Our installers need a vertical finger cable manager that bolts to the side of a 44U data rack, or fills the space between two, with a front and a rear channel. Today patch cords get tied to the uprights, and every change means cutting ties. Reckon on 1,500 a year.

The racks are 7 ft (2,134 mm) tall, to EIA-310, and stand 8 in (203.2 mm) apart. They're bolted down once the manager is in. Their sides have hole pairs 25.4 or 101.6 mm apart for M6 or 1/4 in bolts, and 165 mm apart for M8 on deep posts, in rows 11, 827 and 996 mm above and below mid-height. Use four bolts a rack. Stay under 700 mm deep and 45 kg empty. It must hold 500 Cat 6 cords, 6 mm thick, at 40% fill, with up to 48 leaving at each 2U on either side. Half of them must be able to cross from front to rear at either of two heights. Packed tight, that's up to 100 kg of cable. No cord may bend tighter than 28 mm where it turns into the duct, and plastic that cords lie on must be UL 94 V-0. A 30 N pull at a finger's tip, sideways or down, mustn't leave a visible bend.

Each channel needs a cover that opens left or right, at least 100 degrees, even between two racks, whose posts and gear reach no more than 250 mm from the manager's middle. One hand opens it with 20 N of finger effort at most, a push under 50 N shuts it, and it comes off without tools. People will tug an open cover at its handle, say 25 N. Frame and covers must be earthed to the rack. Works cost has to stay under $230. We're a sheet-metal shop: the brake bends 1,250 mm at most, and the press line takes strip up to 1,250 mm wide.

---

**What the brief comes down to**

1. **Cable space.** A 6 mm cord covers 28.3 mm², so 250 cords a channel at 40% fill need 17,700 mm². The 48 cords at one 2U step need 3,400 mm².
2. **Loads.** Cable and frame weigh up to (100 + 39) × 9.81 = 1,360 N, or 340 N on each of four bolts. A finger sees 30 N at its tip. An open door is tugged with 25 N at its handle.

**An open frame between two racks**

3. **Two spines and three levels of webs.** The spines are 1.5 mm steel channels, 203.2 deep and 2,057.4 tall, set 203.2 over their backs. A closed centre wall would stop cords crossing, so the webs stand at three levels, 825.5 apart. Each level is 340 high, which leaves two openings 485 high. The spine flanges narrow these to 153 wide, or 74,000 mm² each.
4. **Webs that hold straps.** Each level is two like halves, one lanced to the front and one to the rear. The 36 lances carry 27 N each at 100 kg. Plate edges butt on the spines and so set the frame's width.
5. **Arms carry the doors.** Four channels run front to rear through the spine ends. A 60 N door standing on one pin, 177 mm out from the spine, puts 10,600 N·mm on the arm, or 27 MPa. A tie at each end keeps left and right arms square.

**Fingers made for a dragged bundle**

6. **Steel, not plastic.** A solid ABS finger 25.4 high and 8 thick would stay at 17 MPa, but its tip would move 17 mm under 30 N. Steel of 1.5 mm with 7.5 mm lips is thinner and stiffer.
7. **Separate combs.** Spine and fingers in one piece would make a blank over 500 wide and 2,057 long, too long to lie across our strip, with every lip bent on its own. Combs of 11 fingers are 977.9 long and lie across the strip. Two make a row of 22 at 88.9 mm, one finger to each 2U.
8. **A bead through the root.** The finger is weakest at the relief before its lips, 17.4 high. Flat, it would see 30 × 119 / 6.5 = 549 MPa. A bead 4.5 high brings that to 119 MPa.
9. **T-heads** 76 high leave 12.9 mm between them. A cord slips in, and a bundle stays in.
10. **Clip-on guards.** A steel lip can't give 28 mm of radius, so each finger takes an ABS V0 saddle of R31.75, flared at both ends to keep cords off root and head.

**A door with a hinge on either edge**

11. **Four pins, no fixed hinge.** A fixed hinge opens one way only. Two half-width doors would open both ways, but they double the hinges and have no post to latch to. So each door edge has two spring-loaded rods. Pinch one handle and the other edge is the hinge; pinch both and the door comes off.
12. **Room to swing.** The pin axis is 14.6 mm inside the duct's side, and the door's edge reaches 13.6 mm from it, so at nominal the edge turns within the side. The pin's 1 mm of play in its slot can use that up, but the racks end 250 mm from the duct's middle and the edge stays over 264. The handle and the open panel swing past the side, but more than 265 mm from the duct's middle, in front of the racks.
13. **Stroke.** The lower pin stands 10 mm in its strike and the upper 8, as the door has 2 mm of end play. The triggers move 11 mm.
14. **Spring.** Stainless wire, 0.8 mm, 17 coils, 0.38 N/mm. It gives 6 N as fitted, well over the 1.5 N upper rod, and 14.5 N when pinched.
15. **Strikes.** A 25 degree ramp drives the chamfered pins back as the door is pushed shut. The slots are 7 × 5.6 for a 5 mm pin, and their length takes up the frame's tolerance. A slanted flank leads the door's heel to the middle. At 115 degrees the heels meet the sides of the ramps and stop the door.
16. **Door panel.** 1.2 mm steel, 197 × 2,005.4, with a middle sunk 13 mm that stiffens it and takes a trim strip.

**Making it with a 1,250 brake and a cost ceiling**

The $230 decides on few different parts in many places: one comb, one arm, one cap, one rod and one trigger serve every position. That puts most small steel parts at 6,000 to 12,000 a year, enough for progressive dies.

- Spines and webs: turret punched and bent. Each spine flange has a slit 133 mm off the middle, so no bend is longer than 1,140 mm; a comb bridges it.
- End ties: laser cut, two bends.
- Combs, arms, strikes, caps, rod guides: progressive dies. Combs need reliefs at the lip ends.
- Door: laser-cut blank, formed in one stroke of a press tool, as it is too long for the brake; trimmed and pierced afterwards.
- Guards, handles, triggers, bushes: injection moulded with draft. Only the bush needs a side core, for its bore.
- Rods: 5 mm wire, cranked, one end flattened; zinc plated.
- Trim strips: slit aluminium, cut to length and anodised. Springs: coiled with closed ends.
- Frame and doors: powder, about 70 µm, masked for earthing.
- Bought: blind rivets 4 × 8, tapping screws, foam tape, M4 clinch studs and nuts, toothed washers, terminals and earth leads.

**Order of assembly**

1. Press the studs into the top arms and top caps. Spot weld combs and arms to each spine.
2. Join the sides with six webs and two ties, in a jig that sets the arm tips.
3. Weld caps and rod guides into the doors. Powder coat frame and doors.
4. Rivet on the strikes from the duct's ends. Bolt on the earth leads.
5. Tape the trim strip to each door. Snap in the bushes and feed the rods from the door's middle. Fit spring, triggers and handles, then screw the rods to the triggers. Bolt on the earth tab.
6. Pinch both handles, hang each door and plug in its lead. Clip on the guards before cabling.

**Check against the brief**

- Height under 2,134: met, 2,057.4. Depth under 700: met, 622.3 over the arm tips.
- 203.2 between racks: met at nominal. Powder adds about 0.15, which the racks take up before they are bolted down.
- Under 45 kg: met, 39 kg.
- Rack bolts: met. All three hole pairs are there in all six rows; the end row's centres are 12.2 mm from the arm's shelf, enough for a socket.
- 500 cords: met. Between guards a channel is 115.8 × 252 = 29,200 mm², or 410 cords for the 250 needed.
- 48 cords at each 2U: met, 82 × 58 = 4,750 mm² over the guard's flat.
- Crossing at two heights: met, 250 cords need 17,700 of each opening's 74,000 mm².
- 100 kg of cable: bolt bearing is 340 / (6 × 1.5) = 38 MPa; the welded frame, hung from one side, is to be tested.
- 28 mm bend: met at 31.75 for cords that turn down. Missed for cords that turn up, as the guard has no radius underneath; they need a slack loop. Before release the guard must gain a 28 mm curve there too, and its top curve must shrink to 28 mm to keep room for 48 cords. Then 88.9 − 2 × 28 = 33 mm stays open between guards: 82 × 33 = 2,700 mm² over the flat and, with a level underside, 52 × 26 = 1,350 over the two flares, for the 3,400 needed. Still to be worked out is how such a guard leaves its mould, being hollow between two curves, and how it gets onto its finger: with its flares it is 56 + 13 = 69 mm high, and the guards now go in from the side, where two fingers leave 63.5 and their roots only 88.9 − 38 = 50.9, too little even without the flares. The model doesn't have this change yet: its guard has the R31.75 top curve and no radius underneath.
- V-0 under the cords: not shown yet. The guards are ABS V0, but the grade chosen must be rated so at their 1.6 mm walls and 1.2 mm ribs.
- 30 N at a finger's tip: to be tested. Behind the bead, with the load spread over 66 mm of flat sheet, stress is about 184 MPa, above the 140 MPa that DC01 may yield at. We expect a set of a few tenths of a millimetre at most. To bring the stress under 140, the bead must run on through the foot's bend, which isn't drawn yet. A pull down puts only 47 MPa on the neck.
- Opening 100 degrees either way: met, 115, also between racks: what swings past the side stays over 265 mm from the middle, and they reach 250.
- 20 N to open: the spring takes 14.5 N and lifting the lower rod 1.5 N; friction is to be tested.
- 50 N to shut: estimated at 39 N dry, to be tested.
- 25 N on an open door: two heels share it at 74 N each, about 90 MPa in the upper; to be tested.
- Removal without tools: met; the triggers draw back 11 mm, the pins stand 10 deep at most, and the earth lead unplugs by hand.
- Earthing: a lead to each door, with bare metal round its studs. The spines must be masked at the rack bolts too, which the model doesn't note yet; resistance to be tested.
- $230: not costed; material, labour, tooling and bought parts must be added up before release. Shared parts, dies and plain steel serve it.

One danger stays: nothing locks the hinge-side handle while a door is open. Pinching it then frees a 6 kg door. Before release an interlock must hold the hinge-side pins in their strikes until the door is shut, which adds parts to every edge. A necked pin with a flat-sided tip, locked in a narrow slot by the door's own swing, would add none. But with a 3.2 neck and a 3 mm tip in a 3.6 slot, the tip has only 0.1 mm to spare when a shut door is pulled during the pinch. A 3 degree twist from cranking the rod uses that up, as 2 × sin 3° = 0.10, and the door then sticks. Still to be worked out is an interlock that can't catch on a shut door and keeps the pinch under 20 N. The model doesn't have one yet.

design.py (build123d, millimetres) builds the pieces and their assembly, and ends with product, the parts list, where each made piece names the folder of its shop programs. Its other words: bodies: what moves as one, the first standing still; joins: how the copies of a body hold; joints: a tree, each at 0 in the pose drawn; after: joints that move first; holds_by: the pair that keeps a setting, or hand, or load; stops: copies that meet at the end of a range; springs: their two ends; cables: drawn only; order: each copy with the way it comes from, and how far; show: about six seconds of the product at work; stands: false if it is held, hung or bolted down; mounted: what a wall, door or bench holds; set: formed after fitting; carries: the load of its use; yearly: how many are made in a year; spec: the ratings, loads, sizes and flows of such a product; tools: tool points with their payload. Part 1 of 2:

FILE: design.py
"""Double-sided vertical finger cable manager, 44U, 8 in wide, with two-way slam doors."""

from math import cos, hypot, radians, sin, tan

from build123d import *


HEIGHT, WIDTH, DEPTH = 2057.4, 203.2, 622.3
U = 44.45  # EIA-310 rack unit
T, R = 1.5, 1.5  # 16-gauge frame sheet, inside bend radius
BEND = R + T
CORNER = 3  # free corners of sheet

# Spine
SPINE_D, SPINE_FLANGE = 203.2, 25
SPINE_NOTCH = 21  # the flanges end on the arms' shelves, and are welded to them
SPINE_SPLIT, SPLIT_AT = 3, 3 * U  # parts each flange for the 1250 brake, off the middle, where a comb bridges it
BOLT_HOLE, SMALL_HOLE = 9, 7  # clearance for rack bolts: M8, and M6 or 1/4 in
END_ROW = 996  # a socket clears the arm
HOLE_ROWS = [  # diameter, distances from the centre line, distances from mid-height
    (SMALL_HOLE, (12.7, 50.8), (11, 94, 717, 827, 840, END_ROW)),
    (SMALL_HOLE, (76.2,), (94, 717, 840)),
    (BOLT_HOLE, (82.5,), (11, 827, END_ROW)),
    (BOLT_HOLE, (67,), (0, END_ROW)),
]

# Cross web: two of them meet edge to edge at each level, one lanced to the front and one to the rear
WEB_W, WEB_H, WEB_PITCH = WIDTH - 2 * T, 170, 825.5
WEB_GAP = 0.3  # from the level's middle
TAB_L, TAB_PITCH = 50, 203.2
SLOT_L, SLOT_W = TAB_L + 0.6, T + 0.3
HEM_L, HEM_W = 12, 184
LANCE_L, LANCE_W, LANCE_H = 38, 8, 5  # bridges for 19 mm straps
LANCE_AT, LANCE_PITCH, LANCE_COUNT = 80, (45, 70), (3, 2)

# End tie: keeps the left and right arms square to each other
TIE_W, TIE_L, TIE_H = 50, 170, 14

# Finger comb
FINGER_PITCH = 2 * U
FINGERS = 11  # two combs make a row of 22, as the die takes strip to 1250
COMB_H = FINGERS * FINGER_PITCH
COMB_INSET, COMB_BACK, FINGER_L, FINGER_H = 4.5, 20, 158, 25.4
COMB_FOOT, FINGER_LIP = 20, 7.5  # welding flange, and the edges that cables lie on
ROOT_H, ROOT_END, ROOT_R, SHOULDER_R = 38, 39, 5, 8
RELIEF, RELIEF_R = 2, 0.75
LIP_START, LIP_END, LIP_R = ROOT_END + RELIEF, 148, 2
NECK_H = FINGER_H - 2 * BEND - 2
HEAD_H = 76
HEAD_W, HEAD_START, HEAD_R = 13, 4, 5  # T-head, behind the door
BEAD_Y, BEAD_L, BEAD_W, BEAD_H = 36, 51, 4, 4.5  # its top; it stiffens the root from the foot to well between the lips

# Finger guard: a saddle on the duct's side of each finger, flared at both ends to keep cables off root and T-head
GUARD_R, GUARD_WRAP, GUARD_T = 31.75, 87, 1.6
GUARD_Y, GUARD_L, FLARE_L, FLARE_H = 88, 134, 26, 13
HOOK_L, HOOK_H, GUARD_RIB_T, GUARD_RIB_PITCH = 78, 5, 1.2, 60
LEG_W, LEG_BARB, LEG_TIP, SHUT_OFF = 14, 0.8, 3, 3  # snaps under the lower lip

# Arm and strike
ARM_Z, ARM_H, ARM_LIP, ARM_SHELF, ARM_CORNER = 1.5, 19, 12, 36, 5
ARM_NOSE = 24  # the shelf's width under the door
ARM_HOLE = 8  # clears the pin
STRIKE_W, RAMP_START, RAMP_L, RAMP_ANGLE = 22, 7.5, 27.5, 25
STRIKE_WING, STRIKE_BACK = 26, 98  # from the pin
FLANK_ANGLE, FLANK_PLAY, STOP_GAP = 20, 0.7, 0.3  # the flank leads the door's heel to a shoulder, and so centres the door
STRIKE_SLOT = (7, 5.6)  # takes the pin; its length takes up the frame's width
RIVET_D, RIVET_HOLE, COATED_HOLE = 4, 4.1, 4.3
RIVET_X, RIVETS = 12, (50, 90)  # from the pin; the riveter comes from the duct's end, past the arm's lip

# Door
DOOR_W, DOOR_H, DOOR_D, DOOR_Y = 197, 2005.4, 16, 287
DOOR_SWING = 115  # the heels at the hinged edge meet the sides of the ramps
CAP_T, CAP_R = 2, 1  # sheet of caps and rod guides, inside radius
DOOR_T, DOOR_R = 1.2, 2.4  # 18-gauge sheet, inside radius of the press tool
RECESS_W, RECESS_D = 48, 13  # its floor; the sides slope at 45 degrees
STRIP_W, STRIP_T = 45, 1
STRIP_L = DOOR_H - 2 * (CAP_T + 1)
TAPE_W, TAPE_T, TAPE_L = 38, 0.6, STRIP_L - 20  # takes up the aluminium's growth on the steel
CAP_W, CAP_FRONT = DOOR_W - 2 * (DOOR_T + 0.2), DOOR_T + 0.3
CAP_TAB, CAP_TAB_FRONT, CAP_EAR = 22, 4, 5  # end tabs
CAP_RIB_W, CAP_RIB_H, CAP_BACK = 70, 20, RECESS_D + DOOR_T + CAP_T  # back flange, welded behind the trim strip
HEEL_X, HEEL_L, HEEL_H, HEEL_R = 18, 18, 18, 2  # a tab beside each strike, from the pin
GUIDE_Z, GUIDE_END = 575, 8  # a second bush halves each rod's free length
PIN_X, PIN_D = 87, 8.7  # hinge axis, from the door's centre line and behind its face
BUSH_HOLE, BUSH_D, BUSH_L, BUSH_BORE = 8, 7.7, 12, 5.3
COLLAR_D, COLLAR_H = 12, 3
BARB_D, BARB_AT, BARB_L = 9, CAP_T + 0.4, 3  # catches behind the coated cap
SNAP_W, SNAP_ROOT, SNAP_SLOT = 2.6, 9.5, 1.1  # the arms that carry the barbs

# Handle
HANDLE_X, HANDLE_W, HANDLE_L, HANDLE_R = 73, 31, 125, 5
HANDLE_H, HANDLE_END_H = 13, 7
WALL, DRAFT, PIN_DRAFT = 1.8, 1, 0.6
OPENING_W, BRIDGE_END, PAD_END, CUP_END = 20, 24, 42, 57
PLAY, STROKE = 0.3, 11
INNER_R, TAPER_GAP = 0.6, 0.1  # inside corners; what draft takes up over a trigger's height
TRIGGER_START, TRIGGER_WALL, PAD_H, CUP_BACK, STAY_T = 22, 1.6, 9.9, 5.2, 1
CUP_W, SLIDER_W = OPENING_W - 2, HANDLE_W - 2 * (WALL + PLAY + TAPER_GAP)
RIB_T, BOSS_D, PILOT_D, PILOT_L, SCREW_HOLE = 1.2, 6, 2.4, 9.5, 3.3
SCREW_PITCH, EYE_Y = (17, 14), 31
HANDLE_SCREW_L, ROD_SCREW_L = 9.5, 13  # two diameters of full thread or more in the plastic
WINDOW_W, WINDOW_FROM, WINDOW_TO = 23, 15.5, 59.5  # in the door, under the handle
SPRING_D, SPRING_WIRE, SPRING_Z, SPRING_FREE, SPRING_COILS = 9, 0.8, 5, 60, 17
SPRING_L = 2 * TRIGGER_START
TONGUE_W, TONGUE_L, TONGUE_T = 6.4, 6, 2  # seats the spring

# Rod
ROD_D, ROD_CHAMFER, ROD_THROW = 5, 1.5, 10  # the upper pin stands 8 in its strike, as the door has 2 of end play
FLAT_L, FLAT_W, FLAT_T, EYE_END = 16, 1.96 * ROD_D, 0.4 * ROD_D, 6
CRANK_AT, CRANK_ANGLE, CRANK_R = 80, 20, 15
CRANK = PIN_X - HANDLE_X
ROD_START, ROD_TIP = EYE_Y - EYE_END, DOOR_H / 2 + COLLAR_H + ROD_THROW

# Earth lead: from an M4 clinch stud on a top arm to a 6.3 mm tab on each door
STUD_D, STUD_L, STUD_Y, STUD_Z = 4, 10, 170, 12  # on the arm from the duct's middle, on the cap from its end
EYE_D, EYE_HOLE, WASHER_T, LUG_T, NUT_AF, NUT_H = 8, 4.3, 0.5, 0.8, 7, 3.2
BLADE_W, BLADE_END, GRIP, GRIP_L, LUG_END, LEAD_D = 6.3, 18, 0.04, 8, 28, 3.6

PIN_Y = DOOR_Y - PIN_D
ARM_X = WIDTH / 2 - T
SHELF_END = DOOR_Y - 2
DOOR_Z = ARM_Z + ARM_H + T + COLLAR_H + DOOR_H / 2  # its lower bushes stand on the strikes
HEEL_Y = (STRIKE_W / 2 + TAPER_GAP - (HEEL_X + CAP_T) * cos(radians(DOOR_SWING))) / sin(radians(DOOR_SWING))
SEAT_X, SEAT_Y = HEEL_X - FLANK_PLAY, HEEL_Y + HEEL_L + STOP_GAP
NOSE_START = PIN_Y - SEAT_Y - RELIEF
GUIDE_EDGE = DOOR_W / 2 - DOOR_T - PIN_X
GUIDE_EAR = GUIDE_EDGE - BEND - 1
LEG_X, LEG_LEAN, CATCH_Z = FINGER_LIP + PLAY, FINGER_H * tan(radians(DRAFT)), -FINGER_H / 2 - PLAY

SIDES = (-1, 1)
SPINE_HOLES = sorted({(d, i * y, k * z) for d, ys, zs in HOLE_ROWS for y in ys for z in zs for i in SIDES for k in SIDES})
FINGER_LEVELS = [(n - FINGERS // 2) * FINGER_PITCH for n in range(FINGERS)]
WEB_LEVELS = (-WEB_PITCH, 0, WEB_PITCH)
SPINE_SLOTS = [z + k * TAB_PITCH / 2 for z in WEB_LEVELS for k in SIDES]
DOOR_SECTION = [(-DOOR_W / 2, DOOR_D), (-DOOR_W / 2, 0), (-RECESS_W / 2 - RECESS_D, 0), (-RECESS_W / 2, RECESS_D)]
DOOR_SECTION += [(-x, y) for x, y in reversed(DOOR_SECTION)]
ARM_HOLES = [(d, ARM_X - PIN_X + x, k * y) for k in SIDES
             for d, x, y in ((ARM_HOLE, 0, PIN_Y), (STUD_D, RIVET_X, STUD_Y), *[(COATED_HOLE, RIVET_X, PIN_Y - y) for y in RIVETS])]
STRIKE_EDGE = [(STRIKE_W / 2, SEAT_Y - (SEAT_X - STRIKE_W / 2) / tan(radians(FLANK_ANGLE))), (SEAT_X, SEAT_Y, RELIEF_R),
               (STRIKE_WING, SEAT_Y, CORNER), (STRIKE_WING, STRIKE_BACK, CORNER)]


def bent(points, t=T, r=R):
    """Section of bent sheet: the points follow one face, and the metal lies to their left."""
    with BuildSketch(mode=Mode.PRIVATE) as section:
        with BuildLine():
            line = Polyline(points)
            offset(line, t, side=Side.LEFT, kind=Kind.INTERSECTION)
        make_face()
        path = [Vector(p) for p in points]
        for a, b, c in zip(path, path[1:], path[2:]):
            corner = section.vertices().sort_by_distance(b)[:2]
            outer, inner = corner if (b - a).cross(c - b).Z > 0 else corner[::-1]
            fillet(inner, r)
            fillet(section.vertices().sort_by_distance(outer)[0], r + t)
    return section.sketch


def outline(points):
    """Flat face through points (x, y), or (x, y, radius) where it is rounded."""
    with BuildSketch(mode=Mode.PRIVATE) as flat:
        Polygon(*[point[:2] for point in points], align=None)
        for x, y, radius in (point for point in points if len(point) == 3):
            fillet(flat.vertices().sort_by_distance((x, y))[0], radius)
    return flat.sketch


def corners(sketch, x, height):
    """The two corners of a symmetric sketch that lie at x, so far apart."""
    return [sketch.vertices().sort_by_distance((x, k * height / 2))[0] for k in SIDES]


def make_spine():
    """Channel along z; its back is at x = 0."""
    half = SPINE_D / 2
    with BuildPart() as spine:
        with BuildSketch():
            add(bent([(SPINE_FLANGE, half), (0, half), (0, -half), (SPINE_FLANGE, -half)]))
        extrude(amount=HEIGHT / 2, both=True)
        with BuildSketch(Plane.YZ):
            with GridLocations(SPINE_D, HEIGHT, 2, 2):  # the arms pass here
                Rectangle(2 * BEND, 2 * SPINE_NOTCH)
            with Locations([(k * half, k * SPLIT_AT) for k in SIDES]):
                Rectangle(2 * BEND + 2, SPINE_SPLIT)
            with Locations([(0, z) for z in SPINE_SLOTS]):
                Rectangle(SLOT_W, SLOT_L)
            for d in (SMALL_HOLE, BOLT_HOLE):
                with Locations([(y, z) for size, y, z in SPINE_HOLES if size == d]):
                    Circle(d / 2)
        extrude(amount=SPINE_FLANGE, mode=Mode.SUBTRACT)
    return spine.part


def make_web():
    """Plate in the xy plane from its plain edge at y = 0, with two tabs, an open hem and strap lances."""
    edge, run = WEB_H - BEND, LANCE_L / 2
    with BuildPart() as lance:
        with BuildSketch(Plane.YZ):
            top = [(-run, T), (LANCE_H - run, T + LANCE_H), (run - LANCE_H, T + LANCE_H), (run, T)]
            Polygon(*[(y, z - T) for y, z in top], *top[::-1], align=None)
        extrude(amount=LANCE_W / 2, both=True)
    with BuildPart() as web:
        with BuildSketch():
            with Locations((0, WEB_GAP)):
                Rectangle(WEB_W, edge - WEB_GAP, align=(Align.CENTER, Align.MIN))
            with Locations((0, TAB_PITCH / 2)):
                Rectangle(WIDTH, TAB_L)
            with Locations((0, LANCE_AT)), GridLocations(*LANCE_PITCH, *LANCE_COUNT):
                Rectangle(LANCE_W, LANCE_L, mode=Mode.SUBTRACT)
        extrude(amount=T)
        with Locations((0, LANCE_AT)), GridLocations(*LANCE_PITCH, *LANCE_COUNT):
            add(lance.part)
        with BuildSketch(Plane.YZ):
            with Locations((edge, BEND)):
                Circle(BEND)
                Circle(R, mode=Mode.SUBTRACT)
                Rectangle(BEND, 2 * BEND, align=(Align.MAX, Align.CENTER), mode=Mode.SUBTRACT)
            with Locations((edge, 2 * BEND)):
                Rectangle(HEM_L - BEND, T, align=Align.MAX)
        extrude(amount=HEM_W / 2, both=True)
    return web.part


def make_tie():
    """Channel along x; its back is at z = 0."""
    half = TIE_W / 2
    with BuildPart() as tie:
        with BuildSketch(Plane.YZ):
            add(bent([(-half, TIE_H), (-half, 0), (half, 0), (half, TIE_H)]))
        extrude(amount=TIE_L / 2, both=True)
        fillet(tie.edges().filter_by(Axis.Y).group_by(Axis.Z)[-1], CORNER)
    return tie.part


def make_comb():
    """Fingers along y from the foot at y = 0; foot, lips and T-heads are bent toward +x."""
    onward = (Align.MIN, Align.CENTER)
    with BuildPart() as finger:
        with BuildSketch(Plane.XZ.offset(-LIP_END)):
            add(bent([(FINGER_LIP, FINGER_H / 2), (0, FINGER_H / 2), (0, -FINGER_H / 2), (FINGER_LIP, -FINGER_H / 2)]))
        extrude(amount=LIP_END - LIP_START)
        fillet(finger.edges().filter_by(Axis.Z).group_by(Axis.X)[-1], LIP_R)
        with BuildSketch(Plane.YZ) as face:
            for start, end, height in ((BEND, COMB_BACK, FINGER_PITCH), (COMB_BACK, ROOT_END, ROOT_H),
                                       (ROOT_END, FINGER_L - BEND, NECK_H), (LIP_START, LIP_END, FINGER_H - 2 * BEND)):
                with Locations((start, 0)):
                    Rectangle(end - start, height, align=onward)
            fillet(corners(face, COMB_BACK, ROOT_H), ROOT_R)
            fillet(corners(face, ROOT_END, ROOT_H), SHOULDER_R)
            fillet([v for y in (ROOT_END, LIP_START, LIP_END) for v in corners(face, y, NECK_H)], RELIEF_R)
        extrude(amount=T)
        with BuildSketch():
            add(bent([(HEAD_START, FINGER_L), (0, FINGER_L), (0, LIP_END)]))
        extrude(amount=NECK_H / 2, both=True)
        with BuildSketch(Plane.XZ.offset(-FINGER_L)) as head:
            with Locations((HEAD_START, 0)):
                RectangleRounded(HEAD_W, HEAD_H, HEAD_R, align=onward)
            with Locations((BEND, 0)):
                Rectangle(HEAD_W, NECK_H, align=onward)
            fillet(corners(head, HEAD_START, NECK_H), RELIEF_R)
        extrude(amount=T)
    with BuildPart() as bead:
        with BuildSketch(Plane.YZ), Locations((BEAD_Y, 0)):
            SlotOverall(BEAD_L + 2 * BEAD_H, BEAD_W + 2 * BEAD_H)
        extrude(amount=BEAD_H, taper=45)
    with BuildPart() as comb:
        with BuildSketch():
            add(bent([(0, COMB_BACK), (0, 0), (COMB_FOOT, 0)]))
        extrude(amount=COMB_H / 2, both=True)
        with Locations([(0, 0, z) for z in FINGER_LEVELS]):
            add(finger.part)
            add(Pos(T, 0, 0) * bead.part)
            add(bead.part, mode=Mode.SUBTRACT)
    return comb.part


def flared(section, past=0):
    """A section in the xz plane, drawn along the guard and up its two flares."""
    flat = GUARD_L / 2 - FLARE_L
    with BuildPart(mode=Mode.PRIVATE) as run:
        extrude(section, flat, both=True)
        for k in SIDES:
            extrude(Pos(0, k * flat, 0) * section, hypot(FLARE_L, FLARE_H) + past, dir=(0, k * FLARE_L, FLARE_H))
    return run.part


def saddle(radius):
    """The guard's curve at that radius, from the edge of the finger's upper lip down into the duct."""
    return CenterArc((FINGER_LIP, FINGER_H / 2 + GUARD_T - GUARD_R), radius, 90, -GUARD_WRAP)


def leg_wide(*points):
    """A section in the xz plane, as wide as the guard's leg, which narrows downward."""
    top, deep = FINGER_H / 2 + GUARD_T, 2 * FINGER_H
    with BuildPart(mode=Mode.PRIVATE) as prism:
        with BuildSketch(Plane.XZ):
            Polygon(*points, align=None)
        extrude(amount=LEG_W, both=True)
        with BuildSketch(Plane.YZ), Locations((0, top - deep / 2)):
            Trapezoid(LEG_W, deep, 90 - SHUT_OFF, rotation=180)
        extrude(amount=GUARD_R, mode=Mode.INTERSECT)
    return prism.part


def make_window():
    """The room over the guard's barb, through which the mould forms it."""
    top = FINGER_H / 2 + GUARD_T
    return leg_wide((T, top), (T + (top - CATCH_Z) * tan(radians(SHUT_OFF)), CATCH_Z), (LEG_X, CATCH_Z), (LEG_X + LEG_LEAN, top))


def make_guard():
    """Lies along y on a finger's upper lip: a hook holds behind the finger's face, two ribs bear on its lips, and a leg snaps under them."""
    seat, back, wall = FINGER_H / 2, -PLAY - GUARD_T, GUARD_T
    with BuildSketch(Plane.XZ) as shell:
        with BuildLine():
            outer, inner = saddle(GUARD_R), saddle(GUARD_R - wall)
            Line(outer @ 1, inner @ 1)
            FilletPolyline(outer @ 0, (back, seat + wall), (back, seat), radius=wall - 0.1)
            Line((back, seat), inner @ 0)
        make_face()
    with BuildPart() as ribs:
        with BuildSketch(Plane.XY.offset(CATCH_Z)), Locations((LEG_X + TAPER_GAP, 0)), GridLocations(0, GUARD_RIB_PITCH, 1, 2):
            Rectangle(GUARD_R, GUARD_RIB_T, align=(Align.MIN, Align.CENTER))
        extrude(amount=FINGER_H + wall, taper=-PIN_DRAFT)
        with BuildSketch(Plane.XZ), Locations(outer.arc_center):
            Circle(GUARD_R - wall / 2)
        extrude(amount=GUARD_L, both=True, mode=Mode.INTERSECT)
    with BuildPart() as guard:
        add(flared(shell.sketch))
        with BuildSketch(Plane.XY.offset(-FINGER_H)):
            Rectangle(GUARD_L, GUARD_L)
        extrude(amount=3 * FINGER_H, taper=PIN_DRAFT, mode=Mode.INTERSECT)
        with BuildSketch(Plane.XY.offset(seat)), Locations((back + wall / 2, 0)):
            Rectangle(wall, HOOK_L)
        extrude(amount=-HOOK_H, taper=DRAFT)
        add(ribs.part)
        barb, tip = FINGER_LIP - PLAY - LEG_BARB, CATCH_Z - LEG_TIP
        add(leg_wide((LEG_X + LEG_LEAN - TAPER_GAP, seat + wall / 2), (LEG_X - TAPER_GAP, CATCH_Z), (barb, CATCH_Z), (barb, CATCH_Z - 0.5), (LEG_X, tip),
                     (LEG_X + wall - TAPER_GAP, tip), (LEG_X + LEG_LEAN + wall, seat + wall / 2)))
        add(make_window(), mode=Mode.SUBTRACT)
    return guard.part


def make_arm():
    """Channel along y: the lip lies on z = 0, the shelf carries the strikes and the end tie."""
    with BuildPart() as arm:
        with BuildSketch(Plane.XZ):
            add(bent([(ARM_NOSE, ARM_H), (0, ARM_H), (0, 0), (ARM_LIP, 0)]))
        extrude(amount=DEPTH / 2, both=True)
        with Locations([(0, k * DEPTH / 2, ARM_H) for k in SIDES]):
            Box(2 * ARM_SHELF, DEPTH - 2 * SHELF_END, 2 * BEND, mode=Mode.SUBTRACT)
        tips = arm.edges().filter_by(lambda e: abs(e.center().Y) > DEPTH / 2 - 1)
        fillet(tips.filter_by(Axis.X).group_by(Axis.Z)[-1] + tips.filter_by(Axis.Z).group_by(Axis.X)[-1], ARM_CORNER)
        with BuildSketch(Plane.XY.offset(ARM_H)), Locations((BEND, 0)):
            RectangleRounded(ARM_SHELF - BEND, 2 * NOSE_START, ARM_CORNER, align=(Align.MIN, Align.CENTER))
        extrude(amount=-T)
        with BuildSketch(Plane.XY.offset(ARM_H)):
            for d, x, y in ARM_HOLES:
                with Locations((x, y)):
                    Circle(d / 2)
        extrude(amount=-T, mode=Mode.SUBTRACT)
    return arm.part


def make_strike(hand):
    """The pin's slot is at the origin; the ramp falls toward -y, flank and shoulder lie on side hand (1 or -1) of x."""
    angle, side = radians(RAMP_ANGLE), STRIKE_W / 2
    with BuildPart() as strike:
        with BuildSketch(Plane.YZ):
            add(bent([(0, T), (-RAMP_START, T), (-RAMP_START - RAMP_L * cos(angle), T - RAMP_L * sin(angle))]))
        extrude(amount=side, both=True)
        fillet(strike.edges().filter_by(GeomType.LINE).filter_by(lambda e: abs(e.length - T) < 0.01).group_by(Axis.Y)[0], CORNER)
        with BuildSketch():
            add(outline([(hand * x, *rest) for x, *rest in ((side, 0), *STRIKE_EDGE, (-side, STRIKE_BACK, CORNER), (-side, 0))][::hand]))
        extrude(amount=T)
        with BuildSketch():
            SlotOverall(*STRIKE_SLOT)
            with Locations([(hand * RIVET_X, y) for y in RIVETS]):
                Circle(RIVET_HOLE / 2)
        extrude(amount=T, mode=Mode.SUBTRACT)
    return strike.part

def make_door():
    """Pan along z with a sunk middle; its face is at y = 0."""
    with BuildPart() as door:
        with BuildSketch():
            add(bent(DOOR_SECTION, DOOR_T, DOOR_R))
        extrude(amount=DOOR_H / 2, both=True)
        with BuildSketch(Plane.XZ):
            with GridLocations(0, DOOR_H, 1, 2):  # the caps close the sunk middle here
                Rectangle(RECESS_W + 2 * (RECESS_D + DOOR_R), 2 * CAP_T)
                Rectangle(RECESS_W + 2 * BEND, 2 * (BEND + PLAY))
            with GridLocations(2 * HANDLE_X, WINDOW_FROM + WINDOW_TO, 2, 2):
                RectangleRounded(WINDOW_W, WINDOW_TO - WINDOW_FROM, 1)
            with GridLocations(2 * HANDLE_X, 0, 2, 1), GridLocations(*SCREW_PITCH, 2, 2):
                Circle(SCREW_HOLE / 2)
        extrude(amount=-DOOR_D, mode=Mode.SUBTRACT)
    return door.part

def make_cap():
    """Closes the door's end at z = 0 and carries two bushes and two heels; its tabs and flange are spot welded."""
    half, heel_x, heel_back = CAP_W / 2, PIN_X - HEEL_X, PIN_D + HEEL_Y + HEEL_L
    root, reach = CAP_RIB_W / 2 + RELIEF, heel_x - BEND - 1
    with BuildPart() as heel:
        with BuildSketch(Plane.XZ.offset(-heel_back)):
            add(bent([(heel_x, -HEEL_H), (heel_x, CAP_T), (reach, CAP_T)], CAP_T, CAP_R))
        extrude(amount=HEEL_L)
        fillet(heel.edges().filter_by(Axis.X).group_by(Axis.Z)[0], HEEL_R)
        with BuildSketch():
            add(outline([(root, PIN_D), (reach, PIN_D), (reach, heel_back), (root, heel_back, CORNER)]))
        extrude(amount=CAP_T)
    with BuildPart() as cap:
        with BuildSketch(Plane.XZ.offset(-DOOR_D)):
            add(bent([(-half, CAP_TAB), (-half, 0), (half, 0), (half, CAP_TAB)], CAP_T, CAP_R))
        extrude(amount=DOOR_D - CAP_TAB_FRONT)
        with BuildSketch(), Locations((0, CAP_FRONT)):
            Rectangle(CAP_W - 2 * CAP_EAR, CAP_TAB_FRONT, align=(Align.CENTER, Align.MIN))
        extrude(amount=CAP_T)
        with BuildSketch(), Locations((0, CAP_BACK - BEND - 1)):
            Rectangle(2 * root, DOOR_D, align=(Align.CENTER, Align.MIN))
        extrude(amount=CAP_T, mode=Mode.SUBTRACT)
        with BuildSketch(Plane.YZ):
            add(bent([(PIN_D, 0), (CAP_BACK, 0), (CAP_BACK, CAP_RIB_H)], CAP_T, CAP_R))
        extrude(amount=CAP_RIB_W / 2, both=True)
        add(heel.part)
        mirror(heel.part, Plane.YZ)
        with Locations([(k * PIN_X, PIN_D) for k in SIDES]):
            Hole(BUSH_HOLE / 2)
        with Locations(Plane.XZ), Locations((0, STUD_Z)):
            Hole(STUD_D / 2)
    return cap.part


def make_guide():
    """Angle with the rod's axis at the origin; its tab is spot welded to the door's edge."""
    front, back = CAP_FRONT - PIN_D, DOOR_D - PIN_D
    with BuildPart() as guide:
        with BuildSketch(Plane.XZ.offset(-back)):
            add(bent([(0, 0), (GUIDE_EDGE, 0), (GUIDE_EDGE, CAP_TAB)], CAP_T, CAP_R))
        extrude(amount=DOOR_D - CAP_TAB_FRONT)
        with BuildSketch():
            add(outline([(-GUIDE_END, front, CORNER), (GUIDE_EAR, front), (GUIDE_EAR, back), (-GUIDE_END, back, CORNER)]))
        extrude(amount=CAP_T)
        Hole(BUSH_HOLE / 2)
    return guide.part


def make_strip():
    with BuildPart() as strip:
        Box(STRIP_W, STRIP_T, STRIP_L)
    return strip.part


def make_tape():
    with BuildPart() as tape:
        Box(TAPE_W, TAPE_T, TAPE_L)
    return tape.part


def make_arch(inset=0):
    """The handle's outside, or its hollow one wall further in."""
    half = HANDLE_L / 2
    with BuildPart(mode=Mode.PRIVATE) as arch:
        with BuildSketch():
            RectangleRounded(HANDLE_W - 2 * inset, HANDLE_L - 2 * inset, HANDLE_R - inset)
        extrude(amount=HANDLE_H + 1, taper=DRAFT)
        with BuildSketch(Plane.YZ):
            with BuildLine():
                top = ThreePointArc((-half, HANDLE_END_H - inset), (0, HANDLE_H - inset), (half, HANDLE_END_H - inset))
                Polyline(top @ 1, (half, 0), (-half, 0), top @ 0)
            make_face()
        extrude(amount=HANDLE_W, both=True, mode=Mode.INTERSECT)
        fillet(arch.faces().sort_by(Axis.Z)[-1].edges(), INNER_R + WALL - inset)
    return arch.part


def make_handle():
    """Arched housing along y, open toward the door at z = 0."""
    with BuildPart() as ribs:
        with BuildSketch():
            with GridLocations(SPRING_D + 4 * PLAY + RIB_T, 0, 2, 1):  # guide the spring and end the stroke
                Rectangle(RIB_T, 2 * (TRIGGER_START - STROKE - TAPER_GAP))
            with GridLocations(HANDLE_W - 2 * WALL - 1, 2 * (PAD_END + TAPER_GAP) + RIB_T, 2, 2):  # the triggers rest on these
                Rectangle(3, RIB_T)
            with GridLocations(*SCREW_PITCH, 2, 2):
                Circle(BOSS_D / 2)
            with GridLocations(SCREW_PITCH[0] - BOSS_D / 2, SCREW_PITCH[1], 2, 2):
                Rectangle(BOSS_D / 2, BOSS_D)
        extrude(amount=HANDLE_H, taper=-PIN_DRAFT)
        add(make_arch(WALL / 2), mode=Mode.INTERSECT)
    with BuildPart() as handle:
        add(make_arch())
        add(make_arch(WALL), mode=Mode.SUBTRACT)
        with BuildSketch(), GridLocations(0, BRIDGE_END + CUP_END, 1, 2):
            RectangleRounded(OPENING_W, CUP_END - BRIDGE_END, 1.5)
        extrude(amount=HANDLE_H, taper=-DRAFT, mode=Mode.SUBTRACT)
        add(ribs.part)
        with BuildSketch(), GridLocations(*SCREW_PITCH, 2, 2):
            Circle(PILOT_D / 2)
        extrude(amount=PILOT_L, taper=PIN_DRAFT, mode=Mode.SUBTRACT)
    return handle.part


def make_trigger():
    """Slider with a finger cup, as it rests in the handle; the mould parts at the spring's axis."""
    w, parting = TRIGGER_WALL, Plane.XY.offset(SPRING_Z)
    seat, boss_l, slider_l = Plane.XY.offset(FLAT_T / 2 - PIN_D), PIN_D - FLAT_T / 2 + PAD_H - w, PAD_END - TRIGGER_START
    slider_y, cup_y, pad_w = (TRIGGER_START + PAD_END) / 2, (PAD_END + CUP_END) / 2, OPENING_W - 2 * PLAY
    with BuildPart() as trigger:
        with BuildSketch(parting), Locations((0, slider_y)):
            RectangleRounded(SLIDER_W, slider_l, 0.5)
        extrude(amount=-SPRING_Z, taper=DRAFT)
        with BuildSketch(parting), Locations((0, slider_y)):
            RectangleRounded(pad_w, slider_l, 1.5)
        extrude(amount=PAD_H - SPRING_Z, taper=DRAFT)
        fillet(trigger.faces().sort_by(Axis.Z)[-1].edges(), 1)
        for width, height in ((SLIDER_W, SPRING_Z), (pad_w, PAD_H)):
            with BuildSketch(), Locations((0, slider_y)):
                RectangleRounded(width - 2 * w, slider_l - 2 * (w - 2 * TAPER_GAP), INNER_R)
            extrude(amount=height - w, taper=DRAFT, mode=Mode.SUBTRACT)
        with BuildSketch(parting), Locations((0, cup_y)):
            RectangleRounded(CUP_W + 2 * w, CUP_END - PAD_END + 2 * (w - PLAY), 1.5)
        extrude(amount=-SPRING_Z - CUP_BACK, taper=DRAFT)
        with BuildSketch(parting), Locations((0, cup_y)):
            RectangleRounded(CUP_W, CUP_END - PAD_END, 1)
        extrude(amount=w - SPRING_Z - CUP_BACK, taper=DRAFT, mode=Mode.SUBTRACT)
        fillet(trigger.edges(Select.LAST).group_by(Axis.Z)[0], INNER_R)
        with BuildSketch(seat), Locations((0, EYE_Y)):
            Circle(BOSS_D / 2)
        extrude(amount=boss_l, taper=-PIN_DRAFT)
        for start, end, low in ((TRIGGER_START + w / 2, EYE_Y, 0), (EYE_Y, PAD_END - w / 2, -CUP_BACK)):  # ribs tie the boss to both walls
            with BuildSketch(Plane.XY.offset(low)), Locations((0, (start + end) / 2)):
                Rectangle(STAY_T, end - start)
            extrude(amount=PAD_H - w - low, taper=-PIN_DRAFT)
        with BuildSketch(seat), Locations((0, EYE_Y)):
            Circle(PILOT_D / 2)
        extrude(amount=boss_l, taper=PIN_DRAFT, mode=Mode.SUBTRACT)
        with Locations((0, TRIGGER_START + 0.5, SPRING_Z)):
            Box(TONGUE_W, TONGUE_L + 0.5, TONGUE_T, align=(Align.CENTER, Align.MAX, Align.CENTER))
    return trigger.part


def make_rod():
    """Cranked latch rod along z, from its flat eye to the pin that stands in the strike."""
    flat_end = ROD_START + FLAT_L
    round_from = flat_end + 1.2 * ROD_D
    with BuildPart() as rod:
        with BuildLine(Plane.XZ):
            FilletPolyline((0, round_from), (0, CRANK_AT), (CRANK, CRANK_AT + CRANK / tan(radians(CRANK_ANGLE))), (CRANK, ROD_TIP), radius=CRANK_R)
        with BuildSketch(Plane.XY.offset(round_from)):
            Circle(ROD_D / 2)
        sweep()
        chamfer(rod.edges().sort_by(Axis.Z)[-1], ROD_CHAMFER)
        with BuildSketch(Plane.XY.offset(flat_end)) as flat:
            Rectangle(FLAT_W, FLAT_T)
        with BuildSketch(Plane.XY.offset(round_from)):
            Circle(ROD_D / 2)
        loft()
        extrude(flat.sketch, -FLAT_L)
        with Locations(Plane.XZ), Locations((0, EYE_Y)):
            Hole(SCREW_HOLE / 2)
    return rod.part


def make_spring():
    with BuildPart() as spring:
        with BuildSketch():
            Circle(SPRING_D / 2)
            Circle(SPRING_D / 2 - SPRING_WIRE, mode=Mode.SUBTRACT)
        extrude(amount=SPRING_L)
    return spring.part


def make_bore():
    """The bush's bore, closest at the collar."""
    with BuildPart(mode=Mode.PRIVATE) as bore:
        with BuildSketch(Plane.XY.offset(-COLLAR_H)):
            Circle(BUSH_BORE / 2)
        extrude(amount=COLLAR_H + 2 * BUSH_L, taper=-PIN_DRAFT)
    return bore.part


def make_bush():
    """The collar lies under z = 0; two barbed arms catch behind the cap, and the rod then keeps them out."""
    body, collar = BUSH_D / 2, COLLAR_D / 2
    with BuildPart() as bush:
        with BuildSketch(Plane.XZ):
            Polygon((0, BARB_AT), (BARB_D / 2, BARB_AT), (BARB_D / 2, BARB_AT + 0.5), (body, BARB_AT + BARB_L), (0, BARB_AT + BARB_L), align=None)
        revolve(axis=Axis.Z)
        Box(BARB_D + 1, SNAP_W, 2 * BUSH_L, mode=Mode.INTERSECT)
        with BuildSketch(Plane.XZ):
            Polygon((0, -COLLAR_H), (collar - 1, -COLLAR_H), (collar, 1 - COLLAR_H), (collar, 0), (body, 0), (body, BUSH_L), (0, BUSH_L), align=None)
        revolve(axis=Axis.Z)
        chamfer(bush.edges().sort_by(Axis.Z)[-1], PLAY)
        with BuildSketch(Plane.YZ):
            Rectangle(SNAP_W + 2 * SNAP_SLOT, SNAP_ROOT, align=(Align.CENTER, Align.MIN))
            with Locations((0, BARB_AT)):
                Rectangle(SNAP_W, SNAP_ROOT, align=(Align.CENTER, Align.MIN), mode=Mode.SUBTRACT)
        extrude(amount=BARB_D, both=True, mode=Mode.SUBTRACT)
        add(make_bore(), mode=Mode.SUBTRACT)
    return bush.part


def make_rivet():
    """Blind rivet as set: its head bears on z = 0, its tail swells behind two sheets."""
    head_r, head_h, tail_r, tail_h, grip = 4, 1.3, 2.8, 3, 2 * T
    with BuildPart() as rivet:
        with BuildSketch(Plane.XZ):
            add(outline([(0, head_h), (0, -grip - tail_h), (tail_r, -grip - tail_h, 1.5), (tail_r, -grip), (RIVET_D / 2, -grip),
                         (RIVET_D / 2, 0), (head_r, 0), (head_r, head_h, 1)]))
        revolve(axis=Axis.Z)
    return rivet.part


def make_stud():
    with BuildPart() as stud:
        with BuildSketch():
            Circle(STUD_D / 2)
        extrude(amount=STUD_L)
        chamfer(stud.edges().sort_by(Axis.Z)[-1], 0.45)
    return stud.part


def make_washer():
    with BuildPart() as washer:
        with BuildSketch():
            Circle(EYE_D / 2)
            Circle(EYE_HOLE / 2, mode=Mode.SUBTRACT)
        extrude(amount=WASHER_T)
    return washer.part


def make_nut():
    with BuildPart() as nut:
        with BuildSketch():
            RegularPolygon(NUT_AF / 2, 6, major_radius=False)
            Circle(STUD_D / 2, mode=Mode.SUBTRACT)
        extrude(amount=NUT_H)
    return nut.part


def make_tab(ring_lug=False):
    """An eye with a blade along x; the ring lug has a barrel for the lead on it."""
    with BuildPart() as tab:
        with BuildSketch():
            Circle(EYE_D / 2)
            Rectangle(BLADE_END, BLADE_W, align=(Align.MIN, Align.CENTER))
            Circle(EYE_HOLE / 2, mode=Mode.SUBTRACT)
        extrude(amount=LUG_T)
        if ring_lug:
            with BuildSketch(Plane.YZ.offset(LUG_END)), Locations((0, LUG_T / 2)):
                Circle(BLADE_W / 2 - 0.5)
            extrude(amount=BLADE_END - LUG_END - GRIP_L / 2)
    return tab.part


def make_receptacle():
    """Its rolled edges grip the tab; in the tab's coordinates."""
    with BuildPart() as receptacle:
        with BuildSketch(Plane.YZ.offset(LUG_END)), Locations((0, LUG_T / 2)):
            RectangleRounded(BLADE_W + 2.5, LEAD_D + 0.6, 1)
        extrude(amount=BLADE_END - LUG_END - GRIP_L)
        with BuildSketch(Plane.YZ.offset(BLADE_END)), Locations((0, LUG_T / 2)):
            Rectangle(BLADE_W, LUG_T - GRIP)
        extrude(amount=-GRIP_L, mode=Mode.SUBTRACT)
    return receptacle.part


def make_screw(length):
    with BuildPart() as screw:
        with BuildSketch(Plane.XZ):
            Polygon((0, -length), (0.3, -length), (1.45, 2.3 - length), (1.45, 0), (2.75, 0), (2.75, 1.4), (1.8, 2.4), (0, 2.4), align=None)
        revolve(axis=Axis.Z)
    return screw.part


# Places
MIDDLE = Pos(0, 0, HEIGHT / 2)
ABOUT_X, ABOUT_Y, ABOUT_Z = Rot(180, 0, 0), Rot(0, 180, 0), Rot(0, 0, 180)
CORNERS = [MIDDLE * turn for turn in (Rot(), ABOUT_X, ABOUT_Z, ABOUT_Y)]
SPINES = [MIDDLE * turn * Pos(-WIDTH / 2, 0, 0) for turn in (Rot(), ABOUT_Z)]
COMBS = [corner * Pos(COMB_INSET - WIDTH / 2, SPINE_D / 2, k * COMB_H / 2) for corner in CORNERS for k in SIDES]
GUARDS = [Pos((comb * Pos(0, GUARD_Y, z)).position) * Rot(0, 0, 180 * (n // 4)) for n, comb in enumerate(COMBS) for z in FINGER_LEVELS]
WEBS = [MIDDLE * Pos(0, 0, z) * turn * Pos(0, T / 2, 0) * Rot(90, 0, 0) for z in WEB_LEVELS for turn in (Rot(), ABOUT_X)]
TIES = [MIDDLE * turn * Pos(0, 0, HEIGHT / 2 - ARM_Z - ARM_H + T) for turn in (ABOUT_X, Rot())]
ARMS = [corner * Pos(-ARM_X, 0, ARM_Z - HEIGHT / 2) for corner in CORNERS]
LEFT_STRIKES, RIGHT_STRIKES = [[arm * Pos(ARM_X - PIN_X, 0, ARM_H) * turn * Pos(0, -PIN_Y, 0) for arm in ARMS] for turn in (Rot(), ABOUT_Z)]
RIVET_PLACES = [arm * Pos(x, y, ARM_H - T) * ABOUT_X for arm in ARMS for d, x, y in ARM_HOLES if d == COATED_HOLE]
DOORS = [turn * Pos(0, -DOOR_Y, DOOR_Z) for turn in (Rot(), ABOUT_Z)]
CAPS = [door * turn * Pos(0, 0, -DOOR_H / 2) for door in DOORS for turn in (Rot(), ABOUT_Y)]
GUIDES = [door * turn * Pos(PIN_X, PIN_D, k * GUIDE_Z) for door in DOORS for turn in (Rot(), ABOUT_Y) for k in SIDES]
BUSHES = [cap * Pos(k * PIN_X, PIN_D, 0) for cap in CAPS for k in SIDES] + GUIDES
HANDLES = [door * Pos(k * HANDLE_X, 0, 0) * Rot(90, 0, 0) for door in DOORS for k in SIDES]
TRIGGERS = [handle * turn for handle in HANDLES for turn in (ABOUT_Z, Rot())]
RODS = [door * Pos(k * HANDLE_X, PIN_D, 0) * Rot(0, 0, 90 - 90 * k) * turn for door in DOORS for k in SIDES for turn in (ABOUT_X, Rot())]
SPRINGS = [handle * Pos(0, -SPRING_L / 2, SPRING_Z) * Rot(-90, 0, 0) for handle in HANDLES]
HANDLE_SCREWS = [handle * Pos(0, 0, -DOOR_T) * at * ABOUT_X for handle in HANDLES for at in GridLocations(*SCREW_PITCH, 2, 2)]
ROD_SCREWS = [trigger * Pos(0, EYE_Y, -PIN_D - FLAT_T / 2) * ABOUT_X for trigger in TRIGGERS]
ARM_SPOTS = [arm * Pos(ARM_X - PIN_X + RIVET_X, -STUD_Y, ARM_H) for arm in (ARMS[3], ARMS[1])]  # bare metal round each stud
CAP_SPOTS = [cap * Pos(0, CAP_BACK, STUD_Z) * Rot(-90, 0, -90) for cap in CAPS[1::2]]
STUDS = [spot * Pos(0, 0, -t) for spots, t in ((ARM_SPOTS, T), (CAP_SPOTS, CAP_T)) for spot in spots]
LUGS, TABS = [[spot * Pos(0, 0, WASHER_T) for spot in spots] for spots in (ARM_SPOTS, CAP_SPOTS)]

if __name__ == "__main__":
    spine, comb, guard, web, tie, arm = make_spine(), make_comb(), make_guard(), make_web(), make_tie(), make_arm()
    left_strike, right_strike, rivet = make_strike(1), make_strike(-1), make_rivet()
    door, cap, guide, strip, tape, bush = make_door(), make_cap(), make_guide(), make_strip(), make_tape(), make_bush()
    handle_screw, rod_screw = make_screw(HANDLE_SCREW_L), make_screw(ROD_SCREW_L)
    handle, trigger, rod, spring = make_handle(), make_trigger(), make_rod(), make_spring()
    stud, washer, nut, lug, tab, receptacle = make_stud(), make_washer(), make_nut(), make_tab(ring_lug=True), make_tab(), make_receptacle()
    assembly = Compound(children=[
        *[place * spine for place in SPINES],  # Spine
        *[place * comb for place in COMBS],  # Finger comb
        *[place * guard for place in GUARDS],  # Finger guard
        *[place * web for place in WEBS],  # Cross web
        *[place * tie for place in TIES],  # End tie
        *[place * arm for place in ARMS],  # Arm
        *[place * left_strike for place in LEFT_STRIKES],  # Left strike
        *[place * right_strike for place in RIGHT_STRIKES],  # Right strike
        *[place * rivet for place in RIVET_PLACES],  # Rivet
        *[place * door for place in DOORS],  # Door
        *[place * cap for place in CAPS],  # Door cap
        *[place * guide for place in GUIDES],  # Rod guide
        *[place * Pos(0, RECESS_D - TAPE_T / 2, 0) * tape for place in DOORS],  # Tape
        *[place * Pos(0, RECESS_D - TAPE_T - STRIP_T / 2, 0) * strip for place in DOORS],  # Trim strip
        *[place * bush for place in BUSHES],  # Bush
        *[place * handle for place in HANDLES],  # Handle
        *[place * trigger for place in TRIGGERS],  # Trigger
        *[place * rod for place in RODS],  # Latch rod
        *[place * spring for place in SPRINGS],  # Spring
        *[place * handle_screw for place in HANDLE_SCREWS],  # Handle screw
        *[place * rod_screw for place in ROD_SCREWS],  # Rod screw
        *[place * stud for place in STUDS],  # Earth stud
        *[place * washer for place in ARM_SPOTS + CAP_SPOTS],  # Toothed washer
        *[place * lug for place in LUGS],  # Ring lug
        *[place * tab for place in TABS],  # Earth tab
        *[place * Pos(0, 0, LUG_T) * nut for place in LUGS + TABS],  # Earth nut
        *[place * receptacle for place in TABS],  # Receptacle
    ])


def copies(piece, per, n):
    """Names of the n-th set (from 1) of so many copies."""
    return [f"{piece}-{per * (n - 1) + i + 1}" for i in range(per)]


def put(names, way, travel, **more):
    return {"put": names, "from": way, "travel": travel, **more}


def earth_steps(n, terminal, way):
    """What goes onto the n-th earth stud."""
    return [put([name], way, 12) for name in (f"Toothed washer-{n}", terminal, f"Earth nut-{n}")]


def side_group(n, inward):
    """A spine with its combs and arms, spot welded; the top arm has its earth stud."""
    combs, arms = copies("Finger comb", 4, n), copies("Arm", 2, n)
    top_arm = {"group": f"top arm {n}", "steps": [{"put": arms[1:]}, put([f"Earth stud-{3 - n}"], [0, 0, 1], 30)]}
    steps = [{"put": [f"Spine-{n}"]}]
    steps += [put([name], [0, y * inward, 0], 40) for name, y in zip(combs, (1, 1, -1, -1))]
    return [top_arm, {"group": f"side {n}", "steps": steps + [put([name], [inward, 0, 0], 50) for name in (arms[0], f"@top arm {n}")]}]

def door_groups(n, out):
    """Two handles with their triggers and springs, the top cap with its earth stud, and the door that takes them."""
    front, back, up, down = [0, out, 0], [0, -out, 0], [0, 0, 1], [0, 0, -1]
    caps, rods = copies("Door cap", 2, n), copies("Latch rod", 4, n)
    bushes, guide_bushes = copies("Bush", 4, n), copies("Bush", 4, n + 2)
    feed = ROD_TIP - GUIDE_Z + 2 * BUSH_L  # each rod is threaded from the door's middle
    handles = [{"group": f"handle {h}", "steps": [
        {"put": [f"Spring-{h}"]}, put([f"Trigger-{2 * h - 1}"], down, 20), put([f"Trigger-{2 * h}"], up, 20),
        put([f"Handle-{h}"], front, 30)]} for h in (2 * n - 1, 2 * n)]
    top_cap = {"group": f"top cap {n}", "steps": [{"put": caps[1:]}, put([f"Earth stud-{n + 2}"], front, 30)]}
    return handles + [top_cap, {"group": f"door {n}", "steps": [
        {"put": [f"Door-{n}"]}, put(caps[:1], down, 30), put([f"@top cap {n}"], up, 30), put(copies("Rod guide", 4, n), back, 30),
        put([f"Tape-{n}"], front, 20), put([f"Trim strip-{n}"], front, 20),
        put(bushes[:2], down, 25), put(bushes[2:], up, 25), put(guide_bushes[:2], down, 25), put(guide_bushes[2:], up, 25),
        {"put": rods[::2], "path": [[0, 0, feed], [0, -30 * out, 0]]},
        {"put": rods[1::2], "path": [[0, 0, -feed], [0, -30 * out, 0]], "aside": dict.fromkeys(rods[::2], [0, 0, 2 * ROD_START - feed - 5])},
        *[put(["@" + handle["group"]], front, 30) for handle in handles],
        put(copies("Handle screw", 8, n), back, 30), put(copies("Rod screw", 4, n), back, 30),
        *earth_steps(n + 2, f"Earth tab-{n}", back), put([f"Receptacle-{n}"], down, 15)]}]


def lead_end(body, terminal, way):
    """Where an earth lead leaves (way 1) or enters (way -1) a terminal."""
    end = terminal * Pos(LUG_END, 0, LUG_T / 2)
    return [body, end.position, end.x_axis.direction * way]


def pinched(n):
    """Both handles of a door are pinched while it is hung."""
    return {name: [0, 0, -STROKE * SIDES[i % 2]] for piece in ("Trigger", "Latch rod", "Rod screw") for i, name in enumerate(copies(piece, 4, n))}


DOOR_NAMES = ("front door", "rear door")
LATCHES = [f"{door} {edge} {end}" for door in ("front", "rear") for edge in ("left", "right") for end in ("lower", "upper")]

FREE_EDGE = (LATCHES[2:4], LATCHES[4:6])  # each door hinges on whichever edge isn't pinched; one edge of each is listed
BLACK = "black paint"


def pose(swing, pinch):
    return dict.fromkeys(DOOR_NAMES, swing) | dict.fromkeys(FREE_EDGE[0] + FREE_EDGE[1], pinch)


product = {
    "name": "Vertical finger cable manager, double-sided, 44U",
    "yearly": 1500,
    "pieces": {
        "Spine": {"folder": "spine", "material": "steel DC01", "finish": BLACK},
        "Finger comb": {"folder": "finger_comb", "material": "steel DC01", "finish": BLACK},
        "Finger guard": {"folder": "finger_guard", "material": "ABS V0", "finish": "black plastic"},  # packed loose, and clipped on before cabling
        "Cross web": {"folder": "cross_web", "material": "steel DC01", "finish": BLACK},
        "End tie": {"folder": "end_tie", "material": "steel DC01", "finish": BLACK},
        "Arm": {"folder": "arm", "material": "steel DC01", "finish": BLACK},
        "Left strike": {"folder": "left_strike", "material": "steel DC01", "finish": "zinc steel"},
        "Right strike": {"folder": "right_strike", "material": "steel DC01", "finish": "zinc steel"},
        "Door": {"folder": "door", "material": "steel DC01", "finish": BLACK},
        "Door cap": {"folder": "door_cap", "material": "steel DC01", "finish": BLACK},
        "Rod guide": {"folder": "rod_guide", "material": "steel DC01", "finish": BLACK},
        "Trim strip": {"folder": "trim_strip", "material": "aluminium 5052-H32", "finish": "aluminium"},
        "Handle": {"folder": "handle", "material": "PA6-GF30", "finish": "black plastic"},
        "Trigger": {"folder": "trigger", "material": "acetal (POM)", "finish": "black plastic"},
        "Latch rod": {"folder": "latch_rod", "material": "cold-heading steel C10C", "finish": "zinc steel"},
        "Spring": {"folder": "spring", "material": "stainless steel 304", "finish": "stainless steel"},
        "Bush": {"folder": "bush", "material": "acetal (POM)", "finish": "light grey plastic"},
        "Tape": {"bought": "double-sided acrylic foam tape 38 x 0.6", "material": "foam", "finish": "dark grey plastic", "grams": 33},
        "Rivet": {"bought": "blind rivet ISO 15979 4 x 8", "material": "steel", "finish": "zinc steel", "grams": 1, "set": True},
        "Handle screw": {"bought": f"TAPPING 2.9x{HANDLE_SCREW_L}"},
        "Rod screw": {"bought": f"TAPPING 2.9x{ROD_SCREW_L}"},
        "Earth stud": {"bought": f"STUD M{STUD_D}x{STUD_L}"},
        "Earth nut": {"bought": f"ISO4032 M{STUD_D}"},
        "Toothed washer": {"bought": "toothed lock washer DIN 6798 A 4.3", "material": "steel", "finish": "zinc steel", "grams": 0.2},
        "Ring lug": {"bought": "crimp ring terminal M4, 2.5 mm2", "material": "copper", "finish": "tin", "grams": 1},
        "Earth tab": {"bought": "tab terminal 6.3 x 0.8 with M4 eye", "material": "brass", "finish": "tin", "grams": 1},
        "Receptacle": {"bought": "latching push-on terminal 6.3 x 0.8, 2.5 mm2", "material": "brass", "finish": "tin", "grams": 1},
    },
    "bodies": {
        "frame": [],
        **{name: [f"Door-{n}", f"Tape-{n}", f"Trim strip-{n}", *copies("Door cap", 2, n), *copies("Bush", 4, n), *copies("Handle", 2, n),
                  *copies("Spring", 2, n), *copies("Handle screw", 8, n), *copies("Rod guide", 4, n), *copies("Bush", 4, n + 2),
                  f"Earth stud-{n + 2}", f"Toothed washer-{n + 2}", f"Earth nut-{n + 2}", f"Earth tab-{n}", f"Receptacle-{n}"] for n, name in enumerate(DOOR_NAMES, 1)},
        **{name: [f"Trigger-{n}", f"Latch rod-{n}", f"Rod screw-{n}"] for n, name in enumerate(LATCHES, 1)},
    },
